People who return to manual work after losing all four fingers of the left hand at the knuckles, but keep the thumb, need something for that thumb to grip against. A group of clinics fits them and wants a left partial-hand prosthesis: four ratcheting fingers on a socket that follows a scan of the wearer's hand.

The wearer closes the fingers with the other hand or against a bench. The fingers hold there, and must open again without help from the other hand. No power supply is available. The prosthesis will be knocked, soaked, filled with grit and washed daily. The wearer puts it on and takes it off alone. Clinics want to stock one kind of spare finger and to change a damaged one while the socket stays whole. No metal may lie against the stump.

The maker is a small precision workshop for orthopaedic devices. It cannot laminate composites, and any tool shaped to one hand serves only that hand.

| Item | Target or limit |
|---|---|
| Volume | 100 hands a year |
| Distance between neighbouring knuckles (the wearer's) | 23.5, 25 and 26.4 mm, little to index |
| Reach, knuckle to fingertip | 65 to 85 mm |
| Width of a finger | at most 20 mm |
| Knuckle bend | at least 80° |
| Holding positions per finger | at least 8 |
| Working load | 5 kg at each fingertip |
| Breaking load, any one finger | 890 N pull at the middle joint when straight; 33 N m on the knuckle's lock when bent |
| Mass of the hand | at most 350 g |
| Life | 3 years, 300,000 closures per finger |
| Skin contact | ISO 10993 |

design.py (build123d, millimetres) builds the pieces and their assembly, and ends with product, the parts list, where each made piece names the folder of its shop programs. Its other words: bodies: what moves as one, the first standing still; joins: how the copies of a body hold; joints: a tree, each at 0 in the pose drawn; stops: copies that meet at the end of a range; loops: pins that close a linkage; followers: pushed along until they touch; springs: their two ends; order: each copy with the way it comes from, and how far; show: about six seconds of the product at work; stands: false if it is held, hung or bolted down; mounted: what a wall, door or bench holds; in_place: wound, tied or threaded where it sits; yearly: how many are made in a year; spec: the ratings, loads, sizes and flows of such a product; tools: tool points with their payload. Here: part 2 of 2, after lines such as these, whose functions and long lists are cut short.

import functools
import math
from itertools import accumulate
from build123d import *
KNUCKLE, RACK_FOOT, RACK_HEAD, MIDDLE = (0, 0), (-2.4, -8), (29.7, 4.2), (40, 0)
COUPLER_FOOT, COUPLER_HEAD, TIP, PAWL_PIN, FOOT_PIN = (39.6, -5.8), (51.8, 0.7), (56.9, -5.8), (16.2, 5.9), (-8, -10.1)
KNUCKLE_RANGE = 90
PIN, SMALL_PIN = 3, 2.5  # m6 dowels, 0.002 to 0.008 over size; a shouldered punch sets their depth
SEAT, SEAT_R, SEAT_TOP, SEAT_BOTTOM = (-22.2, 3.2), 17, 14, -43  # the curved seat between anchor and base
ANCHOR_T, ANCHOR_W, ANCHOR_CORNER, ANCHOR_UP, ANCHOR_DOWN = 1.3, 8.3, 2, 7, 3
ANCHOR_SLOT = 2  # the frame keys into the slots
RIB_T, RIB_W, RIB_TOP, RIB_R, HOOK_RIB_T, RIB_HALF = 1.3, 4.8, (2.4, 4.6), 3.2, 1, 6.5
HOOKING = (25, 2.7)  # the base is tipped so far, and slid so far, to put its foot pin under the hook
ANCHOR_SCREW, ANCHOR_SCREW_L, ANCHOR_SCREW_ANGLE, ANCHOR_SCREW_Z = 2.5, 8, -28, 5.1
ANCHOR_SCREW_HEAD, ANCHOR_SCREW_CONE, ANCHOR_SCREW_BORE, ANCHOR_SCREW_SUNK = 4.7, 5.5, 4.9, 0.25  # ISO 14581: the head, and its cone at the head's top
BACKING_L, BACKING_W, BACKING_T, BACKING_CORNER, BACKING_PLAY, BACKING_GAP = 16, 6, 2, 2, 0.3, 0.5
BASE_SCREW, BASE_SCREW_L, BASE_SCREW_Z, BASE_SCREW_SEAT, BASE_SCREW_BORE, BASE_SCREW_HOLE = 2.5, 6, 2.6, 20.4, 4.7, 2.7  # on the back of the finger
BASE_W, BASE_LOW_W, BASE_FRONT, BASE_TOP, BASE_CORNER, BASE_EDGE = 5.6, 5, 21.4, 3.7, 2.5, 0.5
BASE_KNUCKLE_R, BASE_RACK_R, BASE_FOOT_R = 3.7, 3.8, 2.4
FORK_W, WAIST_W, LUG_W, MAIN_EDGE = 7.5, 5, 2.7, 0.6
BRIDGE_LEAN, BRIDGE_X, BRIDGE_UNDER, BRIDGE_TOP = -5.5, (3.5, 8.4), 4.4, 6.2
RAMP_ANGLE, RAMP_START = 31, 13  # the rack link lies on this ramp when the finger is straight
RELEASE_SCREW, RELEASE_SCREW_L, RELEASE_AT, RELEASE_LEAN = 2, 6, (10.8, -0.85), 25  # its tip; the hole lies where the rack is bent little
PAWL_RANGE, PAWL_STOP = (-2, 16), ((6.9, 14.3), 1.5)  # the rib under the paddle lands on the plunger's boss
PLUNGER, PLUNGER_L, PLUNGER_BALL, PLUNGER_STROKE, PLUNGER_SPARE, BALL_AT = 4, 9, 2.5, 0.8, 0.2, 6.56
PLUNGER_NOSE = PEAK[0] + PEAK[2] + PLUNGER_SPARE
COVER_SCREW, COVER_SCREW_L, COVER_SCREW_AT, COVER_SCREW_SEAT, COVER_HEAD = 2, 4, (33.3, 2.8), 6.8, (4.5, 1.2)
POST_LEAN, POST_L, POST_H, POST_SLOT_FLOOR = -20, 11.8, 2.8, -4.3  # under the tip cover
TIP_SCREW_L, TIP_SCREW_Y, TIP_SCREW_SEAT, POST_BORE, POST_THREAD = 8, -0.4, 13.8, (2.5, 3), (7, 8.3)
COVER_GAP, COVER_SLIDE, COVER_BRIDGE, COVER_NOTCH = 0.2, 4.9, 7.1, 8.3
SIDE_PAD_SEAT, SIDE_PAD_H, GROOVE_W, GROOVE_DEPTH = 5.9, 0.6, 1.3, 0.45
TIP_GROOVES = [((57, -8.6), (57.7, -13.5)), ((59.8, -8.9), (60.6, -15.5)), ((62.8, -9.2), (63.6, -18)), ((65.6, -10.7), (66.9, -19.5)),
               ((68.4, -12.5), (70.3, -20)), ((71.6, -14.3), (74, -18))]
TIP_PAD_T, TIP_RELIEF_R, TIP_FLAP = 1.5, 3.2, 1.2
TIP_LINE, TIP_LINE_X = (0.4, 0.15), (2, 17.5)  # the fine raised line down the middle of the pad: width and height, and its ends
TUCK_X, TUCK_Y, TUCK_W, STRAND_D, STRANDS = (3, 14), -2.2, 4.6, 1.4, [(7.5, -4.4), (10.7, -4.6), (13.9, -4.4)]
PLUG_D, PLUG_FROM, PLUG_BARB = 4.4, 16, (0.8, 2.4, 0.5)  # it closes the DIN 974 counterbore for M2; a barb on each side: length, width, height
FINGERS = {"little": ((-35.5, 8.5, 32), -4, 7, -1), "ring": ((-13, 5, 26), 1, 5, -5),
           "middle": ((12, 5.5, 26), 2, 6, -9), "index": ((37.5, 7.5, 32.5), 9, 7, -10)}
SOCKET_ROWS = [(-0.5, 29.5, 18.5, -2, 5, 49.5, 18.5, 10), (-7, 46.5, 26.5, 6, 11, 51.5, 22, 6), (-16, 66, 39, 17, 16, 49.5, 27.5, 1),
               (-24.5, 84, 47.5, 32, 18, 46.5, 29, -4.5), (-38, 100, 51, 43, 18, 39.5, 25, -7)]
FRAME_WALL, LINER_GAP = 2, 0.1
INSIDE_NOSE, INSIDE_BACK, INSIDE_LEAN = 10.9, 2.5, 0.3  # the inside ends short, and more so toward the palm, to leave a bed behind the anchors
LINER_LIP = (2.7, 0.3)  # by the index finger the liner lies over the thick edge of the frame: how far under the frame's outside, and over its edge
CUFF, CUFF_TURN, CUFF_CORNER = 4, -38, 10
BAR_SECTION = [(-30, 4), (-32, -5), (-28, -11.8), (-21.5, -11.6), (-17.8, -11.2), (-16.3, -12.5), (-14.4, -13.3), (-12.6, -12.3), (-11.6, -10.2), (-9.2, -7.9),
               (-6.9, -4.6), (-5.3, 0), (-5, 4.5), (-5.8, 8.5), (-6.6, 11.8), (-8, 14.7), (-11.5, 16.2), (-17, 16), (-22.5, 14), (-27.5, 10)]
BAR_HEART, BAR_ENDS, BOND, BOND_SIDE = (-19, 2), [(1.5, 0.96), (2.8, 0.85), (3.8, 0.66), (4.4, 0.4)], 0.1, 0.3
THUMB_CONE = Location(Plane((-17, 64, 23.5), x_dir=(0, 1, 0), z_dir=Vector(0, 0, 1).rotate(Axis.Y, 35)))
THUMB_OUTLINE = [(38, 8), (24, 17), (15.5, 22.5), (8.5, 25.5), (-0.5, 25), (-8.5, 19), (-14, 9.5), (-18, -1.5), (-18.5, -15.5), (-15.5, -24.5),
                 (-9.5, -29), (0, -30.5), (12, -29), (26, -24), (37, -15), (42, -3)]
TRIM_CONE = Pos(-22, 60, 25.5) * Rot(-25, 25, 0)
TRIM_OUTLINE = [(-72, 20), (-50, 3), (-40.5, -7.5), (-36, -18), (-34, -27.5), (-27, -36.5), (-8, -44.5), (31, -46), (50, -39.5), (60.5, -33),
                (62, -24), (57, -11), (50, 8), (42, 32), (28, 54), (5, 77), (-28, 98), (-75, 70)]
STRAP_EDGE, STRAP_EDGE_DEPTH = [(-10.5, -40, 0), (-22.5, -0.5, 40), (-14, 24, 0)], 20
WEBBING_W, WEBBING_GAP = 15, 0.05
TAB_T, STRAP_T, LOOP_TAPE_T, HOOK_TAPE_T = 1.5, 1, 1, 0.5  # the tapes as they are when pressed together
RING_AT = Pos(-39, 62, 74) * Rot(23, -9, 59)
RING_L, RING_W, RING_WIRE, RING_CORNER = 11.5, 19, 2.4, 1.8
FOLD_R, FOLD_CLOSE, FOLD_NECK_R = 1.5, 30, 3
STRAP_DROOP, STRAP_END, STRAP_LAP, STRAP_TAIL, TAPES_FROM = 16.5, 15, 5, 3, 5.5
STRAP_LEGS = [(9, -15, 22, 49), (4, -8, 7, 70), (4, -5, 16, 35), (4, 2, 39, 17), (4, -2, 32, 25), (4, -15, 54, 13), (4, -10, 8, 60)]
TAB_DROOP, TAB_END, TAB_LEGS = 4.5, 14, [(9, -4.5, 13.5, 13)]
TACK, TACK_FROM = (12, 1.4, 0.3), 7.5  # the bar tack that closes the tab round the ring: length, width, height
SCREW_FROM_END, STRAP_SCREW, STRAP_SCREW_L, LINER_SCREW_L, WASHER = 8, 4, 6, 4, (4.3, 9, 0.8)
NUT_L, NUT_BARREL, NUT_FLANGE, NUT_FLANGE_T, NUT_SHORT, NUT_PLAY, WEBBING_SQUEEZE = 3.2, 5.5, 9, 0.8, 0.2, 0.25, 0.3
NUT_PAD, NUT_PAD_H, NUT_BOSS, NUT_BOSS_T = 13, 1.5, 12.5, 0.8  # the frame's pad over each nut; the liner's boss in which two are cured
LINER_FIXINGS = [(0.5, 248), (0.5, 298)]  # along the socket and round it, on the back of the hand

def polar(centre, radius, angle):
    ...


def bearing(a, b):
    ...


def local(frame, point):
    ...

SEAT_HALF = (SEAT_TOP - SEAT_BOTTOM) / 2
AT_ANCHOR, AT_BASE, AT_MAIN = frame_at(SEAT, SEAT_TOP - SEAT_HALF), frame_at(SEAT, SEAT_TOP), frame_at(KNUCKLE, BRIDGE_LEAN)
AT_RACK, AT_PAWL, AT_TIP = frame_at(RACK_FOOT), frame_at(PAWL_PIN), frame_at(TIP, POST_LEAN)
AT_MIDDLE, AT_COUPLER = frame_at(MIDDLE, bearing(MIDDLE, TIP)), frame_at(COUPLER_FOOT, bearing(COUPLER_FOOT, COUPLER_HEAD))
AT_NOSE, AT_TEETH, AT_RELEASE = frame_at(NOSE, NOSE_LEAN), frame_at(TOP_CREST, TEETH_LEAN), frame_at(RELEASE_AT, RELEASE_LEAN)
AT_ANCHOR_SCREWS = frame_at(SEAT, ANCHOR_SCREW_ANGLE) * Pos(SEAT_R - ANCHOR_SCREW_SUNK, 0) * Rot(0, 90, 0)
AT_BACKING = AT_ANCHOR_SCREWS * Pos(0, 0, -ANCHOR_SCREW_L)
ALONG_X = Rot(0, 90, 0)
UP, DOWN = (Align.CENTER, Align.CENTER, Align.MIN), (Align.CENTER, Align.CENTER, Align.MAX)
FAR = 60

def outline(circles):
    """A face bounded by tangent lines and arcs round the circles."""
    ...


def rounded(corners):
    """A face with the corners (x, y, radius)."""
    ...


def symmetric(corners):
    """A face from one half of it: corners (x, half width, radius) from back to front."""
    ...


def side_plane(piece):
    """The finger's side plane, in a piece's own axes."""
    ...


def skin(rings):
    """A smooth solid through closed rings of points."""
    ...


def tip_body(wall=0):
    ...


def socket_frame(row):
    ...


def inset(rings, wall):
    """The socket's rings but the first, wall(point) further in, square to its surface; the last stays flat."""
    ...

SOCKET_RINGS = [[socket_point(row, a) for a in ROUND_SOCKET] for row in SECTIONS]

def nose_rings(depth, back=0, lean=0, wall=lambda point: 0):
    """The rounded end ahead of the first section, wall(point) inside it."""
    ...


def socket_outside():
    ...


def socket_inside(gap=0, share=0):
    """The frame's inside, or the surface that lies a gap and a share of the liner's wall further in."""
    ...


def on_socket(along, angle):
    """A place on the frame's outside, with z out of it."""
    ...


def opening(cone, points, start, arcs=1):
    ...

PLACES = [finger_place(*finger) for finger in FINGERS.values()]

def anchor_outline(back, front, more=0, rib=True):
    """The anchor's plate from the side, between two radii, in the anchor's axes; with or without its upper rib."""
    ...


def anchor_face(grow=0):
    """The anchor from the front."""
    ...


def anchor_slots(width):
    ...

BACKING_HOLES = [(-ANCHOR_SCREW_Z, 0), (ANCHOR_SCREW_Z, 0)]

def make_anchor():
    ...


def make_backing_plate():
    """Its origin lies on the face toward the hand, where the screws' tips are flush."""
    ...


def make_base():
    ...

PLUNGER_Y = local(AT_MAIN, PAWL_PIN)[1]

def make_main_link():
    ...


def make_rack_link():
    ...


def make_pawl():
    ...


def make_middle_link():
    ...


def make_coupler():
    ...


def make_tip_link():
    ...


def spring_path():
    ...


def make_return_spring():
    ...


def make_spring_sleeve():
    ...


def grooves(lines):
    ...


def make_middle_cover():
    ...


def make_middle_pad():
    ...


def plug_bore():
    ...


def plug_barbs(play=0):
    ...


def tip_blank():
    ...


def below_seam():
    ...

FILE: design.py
@functools.cache
def tip_pad_room():
    """All that is silicone in the fingertip: the palm side of the seam, less the cover's core."""
    with BuildPart() as core:
        add(tip_body(TIP_PAD_T))
        split(bisect_by=Plane.YZ.offset(TIP_FLAP))
        with BuildSketch(Plane.XY.offset(TUCK_W), Plane.XY.offset(-TUCK_W - 5)):
            add(rounded([(TUCK_X[0], TUCK_Y, 0.8), (TUCK_X[1], TUCK_Y, 0.8), (TUCK_X[1], 10, 0), (TUCK_X[0], 10, 0)]))
        extrude(amount=5, mode=Mode.SUBTRACT)
        with Locations(*STRANDS):
            Hole(STRAND_D / 2)
    with BuildPart() as room:
        add(below_seam())
        add(core.part, mode=Mode.SUBTRACT)
    return room.part


def make_tip_cover():
    with BuildPart() as cover:
        add(tip_blank())
        add(tip_pad_room(), mode=Mode.SUBTRACT)
        with BuildSketch():
            grown = POST_H + COVER_GAP
            add(rounded([(-12, -grown, 0), (POST_L, -grown, 0), (POST_L, grown, 0), (1.2, grown, 0), (-5.5, 6.5, 0), (-12, 6.5, 0)]))
        extrude(amount=LUG_W + COVER_GAP, both=True, mode=Mode.SUBTRACT)
        with Locations(Pos(TIP_SCREW_SEAT + 8, TIP_SCREW_Y) * ALONG_X):
            CounterBoreHole((COVER_SCREW + 0.4) / 2, PLUG_D / 2, 8, 11)
        add(plug_barbs(COVER_GAP), mode=Mode.SUBTRACT)
    return cover.part


def make_tip_pad():
    with BuildPart() as cuts:
        with BuildSketch(side_plane(AT_TIP)):
            add(grooves(TIP_GROOVES))
        extrude(amount=12, both=True)
        add(tip_body(GROOVE_DEPTH), mode=Mode.SUBTRACT)
    with BuildPart() as line:
        with Locations((TIP_LINE_X[0], TUCK_Y)):
            Box(TIP_LINE_X[1] - TIP_LINE_X[0], 10, TIP_LINE[0], align=(Align.MIN, Align.MAX, Align.CENTER))
        add(tip_body(-TIP_LINE[1]), mode=Mode.INTERSECT)
    with BuildPart() as pad:
        add(tip_blank())
        add(line.part)
        add(tip_pad_room(), mode=Mode.INTERSECT)
        add(cuts.part, mode=Mode.SUBTRACT)
        add(plug_bore(), mode=Mode.SUBTRACT)
    return pad.part


def make_tip_plug():
    with BuildPart() as plug:
        add(plug_bore())
        add(tip_body(), mode=Mode.INTERSECT)
        add(plug_barbs())
    return plug.part


# ---- Webbing. A piece's origin lies under its bar of the ring; x runs away from the ring and z away from the hand.
def stations(start, legs, t):
    """Places along a run of webbing of thickness t, each with the skew of its cross line."""
    out, at, last = [], start, 0
    for flat, skew, angle, r in legs:
        count = max(2, round(flat / 1.5))
        out += [(at * Pos(flat * k / count, 0), last + (skew - last) * k / count) for k in range(count)]
        at, last = at * Pos(flat, 0), skew
        centre = Pos(0, 0, -r if angle > 0 else t + r)
        arc = math.radians(abs(angle)) * (r + t / 2)
        count = max(2, round(arc / 1.5), round(abs(angle) / 15))
        bent = [at * Rot(0, 0, -skew) * centre * Rot(0, angle * k / count, 0) * centre.inverse() * Pos(0, arc * k / count * math.tan(math.radians(skew))) * Rot(0, 0, skew)
                for k in range(count + 1)]
        out += [(place, skew) for place in bent[:-1]] if angle else []
        at = bent[-1]
    return out + [(at, 0)]


def lying_on(legs, start, height, end):
    """The legs of a layer that begins further along, a height over the first."""
    over = [(flat, skew, angle, r + height) for flat, skew, angle, r in legs]
    return [(over[0][0] - start, *over[0][1:]), *over[1:], (end, 0, 0, 0)]


def folded_back(legs, end, t, gap):
    """The legs of the layer that goes round the ring's bar and lies back over the first."""
    close, both = math.radians(FOLD_CLOSE), FOLD_R + FOLD_NECK_R + t
    slope = (2 * FOLD_R - gap - both * (1 - math.cos(close))) / math.sin(close)
    over = lying_on(legs, both * math.sin(close) + slope * math.cos(close), t + gap, end)
    return [(0, 0, -180 - FOLD_CLOSE, FOLD_R), (slope, 0, FOLD_CLOSE, FOLD_NECK_R), *((flat, -skew, -angle, r) for flat, skew, angle, r in over)]


# The loop tape runs on to the strap's screw and doubles its end; the hook tape lies under the tail
HOOKS_AT = STRAP_T + LOOP_TAPE_T + WEBBING_GAP
STRAP_RUNS = lying_on(STRAP_LEGS, 0, 0, STRAP_END), folded_back(STRAP_LEGS[:STRAP_LAP], STRAP_TAIL, STRAP_T, LOOP_TAPE_T + WEBBING_GAP + HOOK_TAPE_T)
LOOP_TAPE_RUNS, HOOK_TAPE_RUNS = (lying_on(STRAP_LEGS, TAPES_FROM, STRAP_T, STRAP_END), []), (lying_on(STRAP_LEGS[:STRAP_LAP], TAPES_FROM, HOOKS_AT, STRAP_TAIL), [])
TAB_RUNS = lying_on(TAB_LEGS, 0, 0, TAB_END), folded_back(TAB_LEGS, TAB_END, TAB_T, WEBBING_GAP)
AT_STRAP, AT_TAB = (RING_AT * Rot(0, 0, turn) * Pos(RING_L / 2, 0) * Rot(0, droop, 0) * Pos(0, 0, -FOLD_R - t)
                    for turn, droop, t in ((0, STRAP_DROOP, STRAP_T), (180, TAB_DROOP, TAB_T)))


def screw_place(runs, t):
    return stations(Location(), runs[0], t)[-1][0] * Pos(-SCREW_FROM_END, 0)


STRAP_HOLE, TAB_HOLE = screw_place(STRAP_RUNS, STRAP_T), screw_place(TAB_RUNS, TAB_T)
LOOP_TAPE_HOLE = Pos(-TAPES_FROM, 0, -STRAP_T) * STRAP_HOLE


def webbing(runs, t, hole=None):
    under, over = stations(Location(), runs[0], t), stations(Rot(0, 0, 180), runs[1], t)[3:]
    places = [(at * Rot(0, 0, 180), skew) for at, skew in over[::-1]] + under
    corners = [(-WEBBING_W / 2, 0), (WEBBING_W / 2, 0), (WEBBING_W / 2, t), (-WEBBING_W / 2, t)]
    point = lambda at, skew, y, z: (at * Pos(y * math.tan(math.radians(skew)), y, z)).position
    faces = [Face(Wire.make_polygon([point(*places[end], *corner) for corner in corners])) for end in (0, -1)]
    count = math.ceil(len(places) / 24)
    for k in range(count):
        run = places[k * (len(places) - 1) // count:(k + 1) * (len(places) - 1) // count + 1]
        steps = [0, *accumulate((b[0].position - a[0].position).length for a, b in zip(run, run[1:]))]
        edges = [Edge.make_spline([point(*place, *corner) for place in run], parameters=steps) for corner in corners]
        faces += [Face.make_surface_from_curves(edges[i - 1], edges[i]) for i in range(4)]
    with BuildPart() as band:
        add(Solid(Shell(faces)).fix())
        if hole:
            with Locations(hole):
                Cylinder(WASHER[0] / 2, 8, mode=Mode.SUBTRACT)
    return band.part


def make_strap():
    return webbing(STRAP_RUNS, STRAP_T, STRAP_HOLE)


def make_loop_tape():
    return webbing(LOOP_TAPE_RUNS, LOOP_TAPE_T, LOOP_TAPE_HOLE)


def make_hook_tape():
    return webbing(HOOK_TAPE_RUNS, HOOK_TAPE_T)


def make_ring_tab():
    return webbing(TAB_RUNS, TAB_T, TAB_HOLE)


# ---- Frame and liner
FIXINGS = [AT_TAB * TAB_HOLE, AT_STRAP * STRAP_HOLE, *(on_socket(*at) * Pos(0, 0, NUT_PAD_H) for at in LINER_FIXINGS)]
ON_FIXINGS = [at * Pos(0, 0, t) for at, t in zip(FIXINGS, (2 * TAB_T + WEBBING_GAP - WEBBING_SQUEEZE, STRAP_T + LOOP_TAPE_T - WEBBING_SQUEEZE, 0, 0))]
AT_NUTS = [at * Pos(0, 0, -NUT_SHORT - NUT_L) for at in FIXINGS]


def knuckle_bar():
    """The thick part of the frame in which the anchors are bedded, with its raised bead on the palm side."""
    def ring(place, z, size=1):
        return [(place * Pos(*(c + (v - c) * size for v, c in zip(point, BAR_HEART)), z)).position for point in BAR_SECTION]
    ends = [(ANCHOR_W + out, size) for out, size in BAR_ENDS]
    return skin([ring(PLACES[0], -z, size) for z, size in ends[::-1]] + [ring(place, z * ANCHOR_W) for place in PLACES for z in (-1, 0, 1)]
                + [ring(PLACES[-1], z, size) for z, size in ends])


def anchor_pocket():
    with BuildPart() as keys:
        with BuildSketch(Plane.YZ):
            add(anchor_slots(ANCHOR_SLOT - 2 * BOND_SIDE))
        extrude(amount=SEAT_R + 1)
        with BuildSketch():
            add(anchor_outline(SEAT_R - ANCHOR_T - 1, SEAT_R - 0.4, 1))
        extrude(amount=ANCHOR_W, both=True, mode=Mode.INTERSECT)
    with BuildPart() as pocket:
        with BuildSketch():
            add(anchor_outline(SEAT_R - ANCHOR_T - BOND, SEAT_R + 8, 3, rib=False))
        extrude(amount=ANCHOR_W + 1, both=True)
        with BuildSketch():
            add(anchor_outline(SEAT_R - ANCHOR_T - BOND, SEAT_R, 3))
        extrude(amount=RIB_W + BOND_SIDE, both=True)
        with BuildSketch(Plane.YZ):
            add(anchor_face(BOND_SIDE))
        extrude(amount=FAR, mode=Mode.INTERSECT)
        add(keys.part, mode=Mode.SUBTRACT)
        with Locations(*(Rot(0, 0, SEAT_HALF) * Pos(BASE_SCREW_SEAT - BASE_SCREW_L, 0, z) * ALONG_X for z in (-BASE_SCREW_Z, BASE_SCREW_Z))):
            Cylinder(BASE_SCREW / 2 + BOND_SIDE, 2)  # room for the tips of the base's screws
        with Locations(Rot(0, 0, -SEAT_HALF) * Pos(SEAT_R - BOND_SIDE, 0)):
            Box(8, HOOKING[1] + BASE_FOOT_R + BOND_SIDE, 2 * (BASE_LOW_W + BOND_SIDE), align=(Align.MIN, Align.MAX, Align.CENTER))  # room to hook the base on
    return pocket.part


def backing_room():
    """The slot down which the backing plate slides from the anchor's pocket, and the holes for its screws"""
    with BuildPart() as room:
        with BuildSketch(Plane.XY.offset(BACKING_T)):
            with Locations((0, -BACKING_W / 2 - BACKING_PLAY)):
                RectangleRounded(BACKING_L + 2 * BACKING_PLAY, FAR / 2, BACKING_CORNER + BACKING_PLAY, align=(Align.CENTER, Align.MIN))
        extrude(amount=-BACKING_T - BACKING_GAP)
        with Locations(*BACKING_HOLES):
            Cylinder(ANCHOR_SCREW / 2 + BACKING_PLAY, ANCHOR_SCREW_L, align=UP)
    return room.part


def make_frame():
    with BuildPart() as frame:
        add(socket_outside())
        add(knuckle_bar())
        with Locations(*FIXINGS[:2]):
            Cylinder(NUT_PAD / 2, 4.5, align=DOWN)
        with Locations(*FIXINGS[2:]):
            Cone(NUT_PAD / 2 + 6, NUT_PAD / 2, 4, align=DOWN)
        add(socket_inside(), mode=Mode.SUBTRACT)
        add(opening(TRIM_CONE, TRIM_OUTLINE, 4), mode=Mode.SUBTRACT)
        with BuildSketch(Plane(socket_frame(SOCKET_ROWS[-1]) * Pos(0, -CUFF) * Rot(0, CUFF_TURN, 0))):
            add(rounded([(-FAR, 0, 0), (-4, 0, CUFF_CORNER), (11, -12, 0), (FAR, -12, 0), (FAR, FAR, 0), (-FAR, FAR, 0)]))
        extrude(amount=FAR, both=True, mode=Mode.SUBTRACT)
        with BuildSketch(Plane(FIXINGS[1])):
            add(rounded([(-FAR, STRAP_EDGE[0][1], 0), *STRAP_EDGE, (-FAR, STRAP_EDGE[-1][1], 0)]))
        extrude(amount=STRAP_EDGE_DEPTH, both=True, mode=Mode.SUBTRACT)
        with Locations(*(place * AT_ANCHOR for place in PLACES)):
            add(anchor_pocket(), mode=Mode.SUBTRACT)
        with Locations(*(place * AT_BACKING for place in PLACES)):
            add(backing_room(), mode=Mode.SUBTRACT)
        with Locations(*FIXINGS):
            Cylinder(NUT_BARREL / 2 + NUT_PLAY, 10, mode=Mode.SUBTRACT)
        with BuildSketch(*(Plane(at).offset(NUT_FLANGE_T) for at in AT_NUTS[:2])):
            RegularPolygon(NUT_FLANGE / 2 + NUT_PLAY, 6, major_radius=False)
        with BuildSketch(*(Plane(at).offset(NUT_FLANGE_T + NUT_BOSS_T) for at in AT_NUTS[2:])):
            Circle(NUT_BOSS / 2 + NUT_PLAY)
        extrude(amount=-6, mode=Mode.SUBTRACT)
    return frame.part


def wrist_end():
    return socket_frame(SOCKET_ROWS[-1]) * Pos(-60, -0.3, -60) * Solid.make_box(120, 40, 120)


def make_liner():
    with BuildPart() as lip:
        add(skin(nose_rings(INSIDE_NOSE, INSIDE_BACK, wall=lambda point: LINER_LIP[0]) + inset(SOCKET_RINGS, lambda point: LINER_LIP[0])))
        split(bisect_by=Plane.YZ)
        add(Pos(0, 0, LINER_LIP[1]) * opening(TRIM_CONE, TRIM_OUTLINE, 4), mode=Mode.INTERSECT)
    with BuildPart() as liner:
        add(socket_inside(LINER_GAP))
        add(lip.part)
        with Locations(*(at * Pos(0, 0, NUT_FLANGE_T + NUT_BOSS_T) for at in AT_NUTS[2:])):
            Cylinder(NUT_BOSS / 2, 3, align=DOWN)
        with Locations(AT_NUTS[0] * Pos(0, 0, -LINER_GAP)):
            Cylinder(NUT_FLANGE / 2, 4, align=DOWN)  # it fills the recess of the tab's nut
        add(wrist_end(), mode=Mode.SUBTRACT)
        add(socket_inside(LINER_GAP, 1), mode=Mode.SUBTRACT)
        add(opening(THUMB_CONE, THUMB_OUTLINE, 12, 8), mode=Mode.SUBTRACT)
        with Locations(*AT_NUTS[2:]):
            add(make_barrel_nut(bored=False), mode=Mode.SUBTRACT)
    return liner.part


# ---- Bought parts
def make_dowel(d, length):
    with BuildPart() as dowel:
        Cylinder(d / 2, length)
        chamfer(dowel.edges().filter_by(GeomType.CIRCLE), d / 12)
    return dowel.part


def six_lobes(key):
    return outline([(polar((0, 0), key * (0.58 if k % 2 else 0.4), 30 * k), key * (-0.18 if k % 2 else 0.1)) for k in range(12)])


def make_screw(d, length, head, high, key, dome=0.0, lobes=False):
    """The origin lies under the head; the shank points to -z."""
    with BuildPart() as screw:
        Cylinder(d / 2, length, align=DOWN)
        chamfer(screw.edges().sort_by(Axis.Z)[0], 0.12 * d)
        with BuildSketch(Plane.XZ):
            with BuildLine():
                if dome:
                    Polyline((dome / 2, high), (0, high), (0, 0), (head / 2, 0), (head / 2, 0.15 * high))
                    RadiusArc((dome / 2, high), (head / 2, 0.15 * high), 0.55 * head)
                else:
                    Polyline((0, 0), (head / 2, 0), (head / 2, high - 0.2), (head / 2 - 0.2, high), (0, high), close=True)
            make_face()
        revolve(axis=Axis.Z)
        with BuildSketch(Plane.XY.offset(high)):
            if lobes:
                add(six_lobes(key))
            else:
                RegularPolygon(key / 2, 6, major_radius=False)
        extrude(amount=-0.55 * high, mode=Mode.SUBTRACT)
    return screw.part


def make_countersunk_screw(d, length, head, cone, key):
    """The origin lies on top of the head."""
    with BuildPart() as screw:
        Cone(d / 2, cone / 2, (cone - d) / 2, align=DOWN)
        Cylinder(head / 2, length, align=DOWN, mode=Mode.INTERSECT)
        Cylinder(d / 2, length, align=DOWN)
        chamfer(screw.edges().sort_by(Axis.Z)[0], 0.12 * d)
        with BuildSketch():
            add(six_lobes(key))
        extrude(amount=-0.4 * d, mode=Mode.SUBTRACT)
    return screw.part


def make_set_screw(d, length, key, point):
    with BuildPart() as screw:
        Cylinder(d / 2, length, align=DOWN)
        chamfer(screw.edges().sort_by(Axis.Z)[0], (d - point) / 2)
        with BuildSketch():
            RegularPolygon(key / 2, 6, major_radius=False)
        extrude(amount=-0.6 * d, mode=Mode.SUBTRACT)
    return screw.part


def make_plunger_body():
    with BuildPart() as body:
        add(make_set_screw(PLUNGER, PLUNGER_L, 2, PLUNGER_BALL + 0.6))
        with Locations((0, 0, -PLUNGER_L)):
            Cylinder(PLUNGER_BALL / 2 + 0.02, PLUNGER_BALL + PLUNGER_STROKE, align=UP, mode=Mode.SUBTRACT)
    return body.part


def make_plunger_ball():
    with BuildPart() as ball:
        Sphere(PLUNGER_BALL / 2)
    return ball.part


def make_ring():
    with BuildPart() as ring:
        path = symmetric([(-RING_L / 2, RING_W / 2, RING_CORNER), (RING_L / 2, RING_W / 2, RING_CORNER)]).outer_wire()
        with BuildSketch(Plane(path @ 0, z_dir=path % 0)):
            Circle(RING_WIRE / 2)
        sweep(path=path)
    return ring.part


def make_washer():
    with BuildPart() as washer:
        Cylinder(WASHER[1] / 2, WASHER[2], align=UP)
        Hole(WASHER[0] / 2)
    return washer.part


def make_barrel_nut(bored=True):
    with BuildPart() as nut:
        with BuildSketch():
            RegularPolygon(NUT_FLANGE / 2, 6, major_radius=False)
            with PolarLocations(NUT_BARREL / 2 + 1, 6):
                Circle(0.65, mode=Mode.SUBTRACT)
        extrude(amount=NUT_FLANGE_T)
        Cylinder(NUT_BARREL / 2, NUT_L, align=UP)
        if bored:
            Hole(STRAP_SCREW / 2)
    return nut.part


def make_bar_tack():
    with BuildPart() as tack:
        with BuildSketch():
            SlotOverall(*TACK[:2], rotation=90)
        extrude(amount=TACK[2])
        fillet(tack.edges().group_by(Axis.Z)[-1], 0.8 * TACK[2])
    return tack.part


BALL_IN = PLUNGER_NOSE + PLUNGER_BALL / 2 - BALL_AT  # until the ball is flush
AT_PLUNGER = AT_MAIN * Pos(local(AT_MAIN, PAWL_PIN)[0], PLUNGER_Y) * Rot(0, -90, 0)

if __name__ == "__main__":
    anchor, base, main_link, rack_link, pawl = make_anchor(), make_base(), make_main_link(), make_rack_link(), make_pawl()
    middle_link, coupler, tip_link, spring, sleeve = make_middle_link(), make_coupler(), make_tip_link(), make_return_spring(), make_spring_sleeve()
    middle_cover, middle_pad, tip_plug = make_middle_cover(), make_middle_pad(), make_tip_plug()
    tip_cover, tip_pad, plunger, ball = make_tip_cover(), make_tip_pad(), make_plunger_body(), make_plunger_ball()
    knuckle_pin, link_pin = make_dowel(PIN, 15), make_dowel(PIN, 10)
    foot_pin, coupler_pin = make_dowel(SMALL_PIN, 10), make_dowel(SMALL_PIN, 5)
    base_screw = make_screw(BASE_SCREW, BASE_SCREW_L, 4.5, 2.5, 2.4, lobes=True)
    cover_screw, tip_screw = make_screw(COVER_SCREW, COVER_SCREW_L, *COVER_HEAD, 1.5), make_screw(COVER_SCREW, TIP_SCREW_L, 3.8, 2, 1.5)
    release_screw = make_set_screw(RELEASE_SCREW, RELEASE_SCREW_L, 0.9, 1)
    socket_screw, liner_screw = (make_screw(STRAP_SCREW, length, 7.6, 2.2, 2.5, dome=3.1) for length in (STRAP_SCREW_L, LINER_SCREW_L))
    washer, nut, backing_plate = make_washer(), make_barrel_nut(), make_backing_plate()
    anchor_screw = make_countersunk_screw(ANCHOR_SCREW, ANCHOR_SCREW_L, ANCHOR_SCREW_HEAD, ANCHOR_SCREW_CONE, 2.4)
    assembly = Compound(children=[
        Location() * make_frame(),  # Frame-1
        Location() * make_liner(),  # Liner-1
        AT_STRAP * make_strap(),  # Strap-1
        AT_STRAP * Pos(TAPES_FROM, 0, STRAP_T) * make_loop_tape(),  # Loop tape-1
        AT_STRAP * Pos(TAPES_FROM, 0, HOOKS_AT) * make_hook_tape(),  # Hook tape-1
        AT_TAB * make_ring_tab(),  # Ring tab-1

        AT_TAB * Pos(TACK_FROM, 0, 2 * TAB_T + WEBBING_GAP) * make_bar_tack(),  # Bar tack-1
        RING_AT * make_ring(),  # Ring-1
        AT_NUTS[0] * nut,  # Tab nut-1
        AT_NUTS[1] * nut,  # Strap nut-1
        *[at * nut for at in AT_NUTS[2:]],  # Liner nut
        *[at * washer for at in ON_FIXINGS[1:]],  # Washer
        *[at * socket_screw for at in (ON_FIXINGS[0], ON_FIXINGS[1] * Pos(0, 0, WASHER[2]))],  # Socket screw
        *[at * Pos(0, 0, WASHER[2]) * liner_screw for at in ON_FIXINGS[2:]],  # Liner screw
        *[p * AT_ANCHOR * anchor for p in PLACES],  # Anchor
        *[p * AT_BACKING * backing_plate for p in PLACES],  # Backing plate
        *[p * AT_ANCHOR_SCREWS * Pos(*at) * anchor_screw for p in PLACES for at in BACKING_HOLES],  # Anchor screw
        *[p * AT_BASE * base for p in PLACES],  # Base
        *[p * AT_BASE * Pos(BASE_SCREW_SEAT, 0, z) * ALONG_X * base_screw for p in PLACES for z in (-BASE_SCREW_Z, BASE_SCREW_Z)],  # Base screw
        *[p * Pos(*FOOT_PIN) * foot_pin for p in PLACES],  # Foot pin
        *[p * Pos(*RACK_FOOT) * link_pin for p in PLACES],  # Rack pin
        *[p * knuckle_pin for p in PLACES],  # Knuckle pin
        *[p * sleeve for p in PLACES],  # Spring sleeve
        *[p * spring for p in PLACES],  # Return spring
        *[p * AT_MAIN * main_link for p in PLACES],  # Main link
        *[p * AT_PLUNGER * Pos(0, 0, PLUNGER_NOSE + PLUNGER_L) * plunger for p in PLACES],  # Plunger body
        *[p * AT_PLUNGER * Pos(0, 0, BALL_AT) * ball for p in PLACES],  # Plunger ball
        *[p * AT_PAWL * pawl for p in PLACES],  # Pawl
        *[p * AT_PAWL * link_pin for p in PLACES],  # Pawl pin
        *[p * AT_RACK * rack_link for p in PLACES],  # Rack link
        *[p * AT_RELEASE * Pos(0, -RELEASE_SCREW_L) * Rot(90, 0, 0) * release_screw for p in PLACES],  # Release screw
        *[p * AT_MIDDLE * middle_link for p in PLACES],  # Middle link
        *[p * Pos(*at) * link_pin for p in PLACES for at in (RACK_HEAD, MIDDLE, TIP)],  # Link pin
        *[p * AT_COUPLER * coupler for p in PLACES],  # Coupler
        *[p * Pos(*at) * coupler_pin for p in PLACES for at in (COUPLER_FOOT, COUPLER_HEAD)],  # Coupler pin
        *[p * AT_TIP * tip_link for p in PLACES],  # Tip link
        *[p * AT_MIDDLE * middle_cover for p in PLACES],  # Middle cover
        *[p * AT_MIDDLE * middle_pad for p in PLACES],  # Middle pad
        *[p * Pos(*COVER_SCREW_AT) * Rot(turn, 0, 0) * Pos(0, 0, COVER_SCREW_SEAT) * cover_screw for p in PLACES for turn in (0, 180)],  # Cover screw
        *[p * AT_TIP * tip_cover for p in PLACES],  # Tip cover
        *[p * AT_TIP * Pos(TIP_SCREW_SEAT, TIP_SCREW_Y) * ALONG_X * tip_screw for p in PLACES],  # Tip screw
        *[p * AT_TIP * tip_pad for p in PLACES],  # Tip pad
        *[p * AT_TIP * tip_plug for p in PLACES],  # Tip plug
    ])


def spot(place, point):
    return [round(v, 4) for v in (place * Pos(*point)).position]


def way(place, direction):
    return [round(v, 5) for v in (place * Pos(*direction)).position - place.position]


def from_inside(place, direction=(0, 0, 12)):
    """The way out of a place inside the socket, through the wrist."""
    wrist = socket_frame(SOCKET_ROWS[-1])
    return [way(place, direction), list(wrist.position - (place * Pos(*direction)).position), way(wrist, (0, 20, 0))]


def finger(k, name, place):
    """What one finger adds to each list of the product."""
    one = lambda piece: f"{piece}-{k + 1}"
    some = lambda piece, count: [f"{piece}-{k * count + i + 1}" for i in range(count)]
    toward = lambda angle: way(place, polar((0, 0), 1, angle))
    put = lambda copies, direction, travel: {"put": copies, "from": direction, "travel": travel}
    bend, side, far_side = way(place, (0, 0, -1)), way(place, (0, 0, 1)), way(place, (0, 0, -1))
    main, rack, pawl, ball, middle, coupler, tip = (f"{name} {link}" for link in ("main link", "rack link", "pawl", "ball", "middle link", "coupler", "tip link"))
    hinge = lambda joint, on, moves, at, axis=bend, **more: {"name": f"{name} {joint}", "type": "hinge", "on": on, "moves": moves, "at": spot(place, at), "axis": axis, **more}
    link_pins, coupler_pins, cover_screws = some("Link pin", 3), some("Coupler pin", 2), some("Cover screw", 2)
    legs = spring_path()
    return {
        "bodies": [(main, [one("Main link"), one("Knuckle pin"), one("Pawl pin"), one("Plunger body"), coupler_pins[0]]),
                   (rack, [one("Rack link"), one("Release screw")]), (pawl, [one("Pawl")]), (ball, [one("Plunger ball")]),
                   (middle, [one("Middle link"), one("Middle cover"), one("Middle pad"), *link_pins, *cover_screws]), (coupler, [one("Coupler")]),
                   (tip, [one("Tip link"), one("Tip cover"), one("Tip pad"), one("Tip plug"), one("Tip screw"), coupler_pins[1]])],
        "joins": [[one("Anchor"), "Frame-1", "glue"],  # epoxy beds it and takes up the pocket's play; the screws and the backing plate hold it
                  [one("Tip pad"), one("Tip cover"), "overmould"], [one("Middle pad"), one("Middle cover"), "overmould"],
                  [one("Tip plug"), one("Tip cover"), "snap"],
                  *([one(pin), one("Base"), "press"] for pin in ("Foot pin", "Rack pin")), *([pin, one("Middle link"), "press"] for pin in link_pins),
                  *([pin, one("Main link"), "press"] for pin in (one("Knuckle pin"), one("Pawl pin"), coupler_pins[0])), [coupler_pins[1], one("Tip link"), "press"]],
        "joints": [hinge("knuckle", "socket", main, KNUCKLE, range=[0, KNUCKLE_RANGE], holds_by=[one("Pawl"), one("Rack link")]),
                   hinge("middle joint", main, middle, MIDDLE), hinge("tip joint", middle, tip, TIP),
                   hinge("rack pivot", "socket", rack, RACK_FOOT), hinge("coupler pivot", main, coupler, COUPLER_FOOT),
                   hinge("pawl pivot", main, pawl, PAWL_PIN, side, range=PAWL_RANGE),
                   {"name": f"{name} plunger", "type": "slide", "on": main, "moves": ball, "at": spot(place * AT_PLUNGER, (0, 0, BALL_AT)),
                    "axis": way(place * AT_PLUNGER, (0, 0, 1)), "range": [round(BALL_IN - PLUNGER_STROKE, 2), round(BALL_IN, 2)]}],
        "loops": [{"between": [rack, middle], "at": spot(place, RACK_HEAD), "axis": bend}, {"between": [coupler, tip], "at": spot(place, COUPLER_HEAD), "axis": bend}],
        "stops": [{"joint": f"{name} knuckle", "at": 0, "between": [one("Main link"), one("Rack link")]},
                  {"joint": f"{name} knuckle", "at": KNUCKLE_RANGE, "between": [one("Main link"), one("Base")]}],
        "followers": [{"joint": f"{name} pawl pivot", "between": [one("Pawl"), one("Rack link"), one("Release screw")], "toward": -1},
                      {"joint": f"{name} plunger", "between": [one("Plunger ball"), one("Pawl")], "toward": -1}],
        "springs": [{"copy": one("Return spring"), "from": ["socket", spot(place, legs[0] @ 0)], "to": [main, spot(place, legs[-1] @ 1)]}],
        # A finger is built whole, hooked on by its foot pin and screwed down while it is bent, which bares the screws.
        "order": [
            put([one("Backing plate")], toward(ANCHOR_SCREW_ANGLE + 90), 30), put([one("Anchor")], toward(SEAT_TOP - SEAT_HALF), 15),
            put(some("Anchor screw", 2), toward(ANCHOR_SCREW_ANGLE), 14),
            {"group": f"{name} base", "steps": [{"put": [one("Base")]}, put([one("Foot pin")], side, 14)]},
            {"put": [f"@{name} base"], "turn": {"at": spot(place, FOOT_PIN), "axis": bend, "angle": HOOKING[0]},
             "path": [way(place, polar((0, 0), HOOKING[1], SEAT_BOTTOM - 90)), way(place, polar((0, 0), 15, SEAT_BOTTOM))]},
            put(some("Base screw", 2), toward(SEAT_TOP), 10),
            {"group": f"{name} spring", "steps": [{"put": [one("Spring sleeve")]}, put([one("Return spring")], side, 10)]},
            {"put": [f"@{name} spring"], "path": [way(place, polar((0, 0), 7, SEAT_TOP - 2)), way(place, (8, 12))]},
            {"group": name, "steps": [
                {"group": rack, "steps": [{"put": [one("Rack link")]}, put([one("Release screw")], toward(RELEASE_LEAN - 90), 8)]},
                {"put": [f"@{rack}"]}, put([one("Main link")], toward(RAMP_ANGLE - 2), 45), put([one("Pawl")], toward(65), 20), put([one("Pawl pin")], side, 14),
                # The plunger is set against the pawl's cam. Cam, horns and pins then get food-safe mineral oil
                put([one("Plunger body"), one("Plunger ball")], toward(180 + BRIDGE_LEAN), 16),
                {"group": middle, "steps": [
                    {"group": tip, "steps": [{"put": [one("Tip link")]}, put([one("Coupler")], toward(180 + POST_LEAN), 10), put([coupler_pins[1]], side, 8)]},
                    {"put": [f"@{tip}"]}, put([one("Middle link")], toward(-100), 20), put([link_pins[2]], side, 12)]},
                put([f"@{middle}"], toward(20), 25), put([*link_pins[:2], coupler_pins[0]], side, 14),
                {"group": f"{name} middle cover", "steps": [{"put": [one("Middle cover")]}, {"put": [one("Middle pad")], "in_place": "poured"}]},  # moulded on
                put([f"@{name} middle cover"], toward(bearing(MIDDLE, TIP) + COVER_SLIDE), 48), put(cover_screws[:1], side, 8), put(cover_screws[1:], far_side, 8),
                {"group": f"{name} tip cover", "steps": [{"put": [one("Tip cover")]}, {"put": [one("Tip pad")], "in_place": "poured"}]},  # moulded on
                put([f"@{name} tip cover"], toward(POST_LEAN), 22), put([one("Tip screw")], toward(POST_LEAN), 16), put([one("Tip plug")], toward(POST_LEAN), 8)]},
            put([f"@{name}"], toward(BRIDGE_LEAN), 20), put([one("Knuckle pin")], side, 18), put([one("Rack pin")], side, 14)],
    }


def made(folder, material, finish, **more):
    return {"folder": folder, "material": material, "finish": finish, **more}


def thread(male, d, pitch, start, end):
    return {"male": male, "d": d, "pitch": pitch, "from": [0, 0, start], "to": [0, 0, end]}


def stainless(name, *threads):
    return {"bought": name, "material": "stainless steel 304", "finish": "stainless steel", **({"threads": list(threads)} if threads else {})}


def dowel(d, length):
    return {"bought": f"hardened and ground stainless dowel pin ISO 8734, {d} m6 x {length}", "material": "stainless steel 420", "finish": "stainless steel"}


HAND = [finger(k, name, place) for k, (name, place) in enumerate(zip(FINGERS, PLACES))]
every = lambda key: [item for one in HAND for item in one[key]]
BREAKING_LOAD, LAST_LOCK = 890, 70
LINER_NUTS = ["Liner nut-1", "Liner nut-2"]
ALUMINIUM, SATIN, RUBBER, NYLON = "aluminium 7075-T6", "aluminium", "#232324 rubber", "#1e1e1f plastic"
BALL_PLUNGER = "stainless ball plunger M4 x 9 with locking patch, stroke 0.8, light spring 2 to 5 N"
BARREL_NUT = stainless(f"barrel nut M4 with perforated hexagon flange, {NUT_BARREL:g} x {NUT_L:g}", thread(False, STRAP_SCREW, 0.7, NUT_L, 0))

product = {
    "name": "Partial-hand prosthesis with four ratcheting fingers",
    "yearly": 100,
    "pieces": {
        "Frame": made("frame", "PA12", "#141415 paint"),
        "Liner": made("liner", "silicone", "#b9bdc8 rubber"),
        "Strap": made("strap", "fabric", "#1b1b1d fabric"),
        "Loop tape": made("loop_tape", "fabric", "#1b1b1d fabric"),
        "Hook tape": made("hook_tape", "fabric", "#1b1b1d fabric"),
        "Ring tab": made("ring_tab", "fabric", "#1b1b1d fabric"),
        "Anchor": made("anchor", "stainless steel 420", "stainless steel"),
        "Backing plate": made("backing_plate", "stainless steel 304", "stainless steel"),
        "Base": made("base", ALUMINIUM, SATIN),
        "Main link": made("main_link", ALUMINIUM, SATIN),
        "Rack link": made("rack_link", "stainless steel 420", "blackened steel"),
        "Pawl": made("pawl", "stainless steel 420", "blackened steel"),
        "Middle link": made("middle_link", ALUMINIUM, SATIN),
        "Coupler": made("coupler", "stainless steel 304", "stainless steel"),
        "Tip link": made("tip_link", ALUMINIUM, SATIN),
        "Return spring": made("return_spring", "stainless spring steel 301", "stainless steel"),
        "Spring sleeve": made("spring_sleeve", "acetal (POM)", "#3c4654 plastic"),
        "Middle cover": made("middle_cover", "PA12", NYLON),
        "Tip cover": made("tip_cover", "PA12", NYLON),
        "Middle pad": made("middle_pad", "silicone", RUBBER),
        "Tip plug": made("tip_plug", "silicone", RUBBER),
        "Tip pad": made("tip_pad", "silicone", RUBBER),
        "Ring": stainless("welded rectangular wire loop for 15 mm webbing"),
        "Bar tack": {"bought": "bonded nylon thread Tex 70", "material": "fabric", "finish": "#101011 fabric"},
        "Tab nut": BARREL_NUT,
        "Strap nut": BARREL_NUT,
        "Liner nut": BARREL_NUT,
        "Washer": stainless("ISO7089 M4"),
        "Socket screw": stainless(f"ISO7380 M4x{STRAP_SCREW_L}"),  # this and the next five are set with thread locker
        "Liner screw": stainless(f"ISO7380 M4x{LINER_SCREW_L}"),
        "Anchor screw": {**stainless("six-lobe countersunk screw ISO 14581, M2.5 x 8, A4-80, blackened", thread(True, ANCHOR_SCREW, 0.45, -1.5, -ANCHOR_SCREW_L)),
                         "finish": "blackened steel"},
        "Base screw": stainless("six-lobe cap screw ISO 14579, M2.5 x 6", thread(True, BASE_SCREW, 0.45, 0, -BASE_SCREW_L)),
        "Cover screw": stainless("low-head socket screw M2 x 4", thread(True, COVER_SCREW, 0.4, 0, -COVER_SCREW_L)),
        "Tip screw": stainless("ISO4762 M2x8"),
        "Release screw": stainless("set screw ISO 4026 M2 x 6 with locking patch", thread(True, RELEASE_SCREW, 0.4, 0, -RELEASE_SCREW_L)),
        "Plunger body": stainless(BALL_PLUNGER, thread(True, PLUNGER, 0.7, 0, -PLUNGER_L)),
        "Plunger ball": {**stainless(BALL_PLUNGER), "material": "stainless steel 420"},
        "Knuckle pin": dowel(PIN, 15),
        "Rack pin": dowel(PIN, 10),
        "Pawl pin": dowel(PIN, 10),
        "Link pin": dowel(PIN, 10),
        "Foot pin": dowel(SMALL_PIN, 10),
        "Coupler pin": dowel(SMALL_PIN, 5),
    },
    "bodies": {"socket": ["Frame-1"], **dict(every("bodies"))},
    # The strap's tail is drawn back through the ring, and 90 mm of hook tape grip the loop tape; hooks and loops are too fine to draw
    "joins": [["Ring-1", "Ring tab-1", "linked"], ["Bar tack-1", "Ring tab-1", "sew"], ["Loop tape-1", "Strap-1", "sew"], ["Hook tape-1", "Strap-1", "sew"],
              *([nut, "Liner-1", "overmould"] for nut in LINER_NUTS), *every("joins")],
    "joints": every("joints"),
    "loops": every("loops"),
    "stops": every("stops"),
    "followers": every("followers"),
    "springs": every("springs"),
    "order": [
        {"put": ["Frame-1"]},
        *every("order"),
        *({"put": [nut], "path": from_inside(at, (0, 0, -12))} for nut, at in zip(("Tab nut-1", "Strap nut-1"), FIXINGS)),
        {"group": "ring", "steps": [{"put": ["Ring-1"]}, {"put": ["Ring tab-1"], "in_place": "threaded"}, {"put": ["Bar tack-1"], "in_place": "threaded"}]},
        {"put": ["@ring"], "from": way(FIXINGS[0], (0, 0, 1)), "travel": 15},
        {"put": ["Socket screw-1"], "from": way(FIXINGS[0], (0, 0, 1)), "travel": 12},
        *({"put": [band], "in_place": "threaded"} for band in ("Strap-1", "Loop tape-1", "Hook tape-1")),  # sewn together flat, and threaded as one
        *({"put": [copy], "from": way(FIXINGS[1], (0, 0, 1)), "travel": 12} for copy in ("Washer-1", "Socket screw-2")),
        {"group": "liner", "steps": [{"put": LINER_NUTS}, {"put": ["Liner-1"], "in_place": "poured"}]},
        {"put": ["@liner"], "path": from_inside(on_socket(*((a + b) / 2 for a, b in zip(*LINER_FIXINGS))), (0, 0, -12))},  # folded, through the wrist
        *({"put": [copy], "from": way(at, (0, 0, 1)), "travel": 10} for k, at in enumerate(FIXINGS[2:]) for copy in (f"Washer-{k + 2}", f"Liner screw-{k + 1}")),
    ],
    "show": [*({"move": {f"{name} knuckle": 55}, "seconds": 0.7} for name in reversed(FINGERS)),
             {"move": {f"{name} knuckle": KNUCKLE_RANGE for name in FINGERS}, "seconds": 1.5},
             {"move": {f"{name} knuckle": 0 for name in FINGERS}, "seconds": 1.5}],
    "tools": [{"on": f"Tip pad-{k + 1}", "at": spot(place * AT_TIP, (12, -8)), "payload_kg": 5} for k, place in enumerate(PLACES)],  # working load, an estimate
    "stands": False,
    "mounted": ["Liner-1"],  # on the wearer's hand
    "spec": {"grams": 250,  # an estimate: four fingers of 25 to 30 g, their anchors, and the socket
             # The finger's breaking load, hung at its middle pin: as a pull, and as the moment on the lock of a finger bent to its last tooth
             "loads": [{"on": "Main link-3", "newtons": BREAKING_LOAD, "way": way(PLACES[2], (1, 0)), "at": spot(PLACES[2], MIDDLE)},
                       {"joint": "middle knuckle", "newton_metres": round(BREAKING_LOAD * MIDDLE[0] * math.sin(math.radians(LAST_LOCK)) / 1000)}]},
}
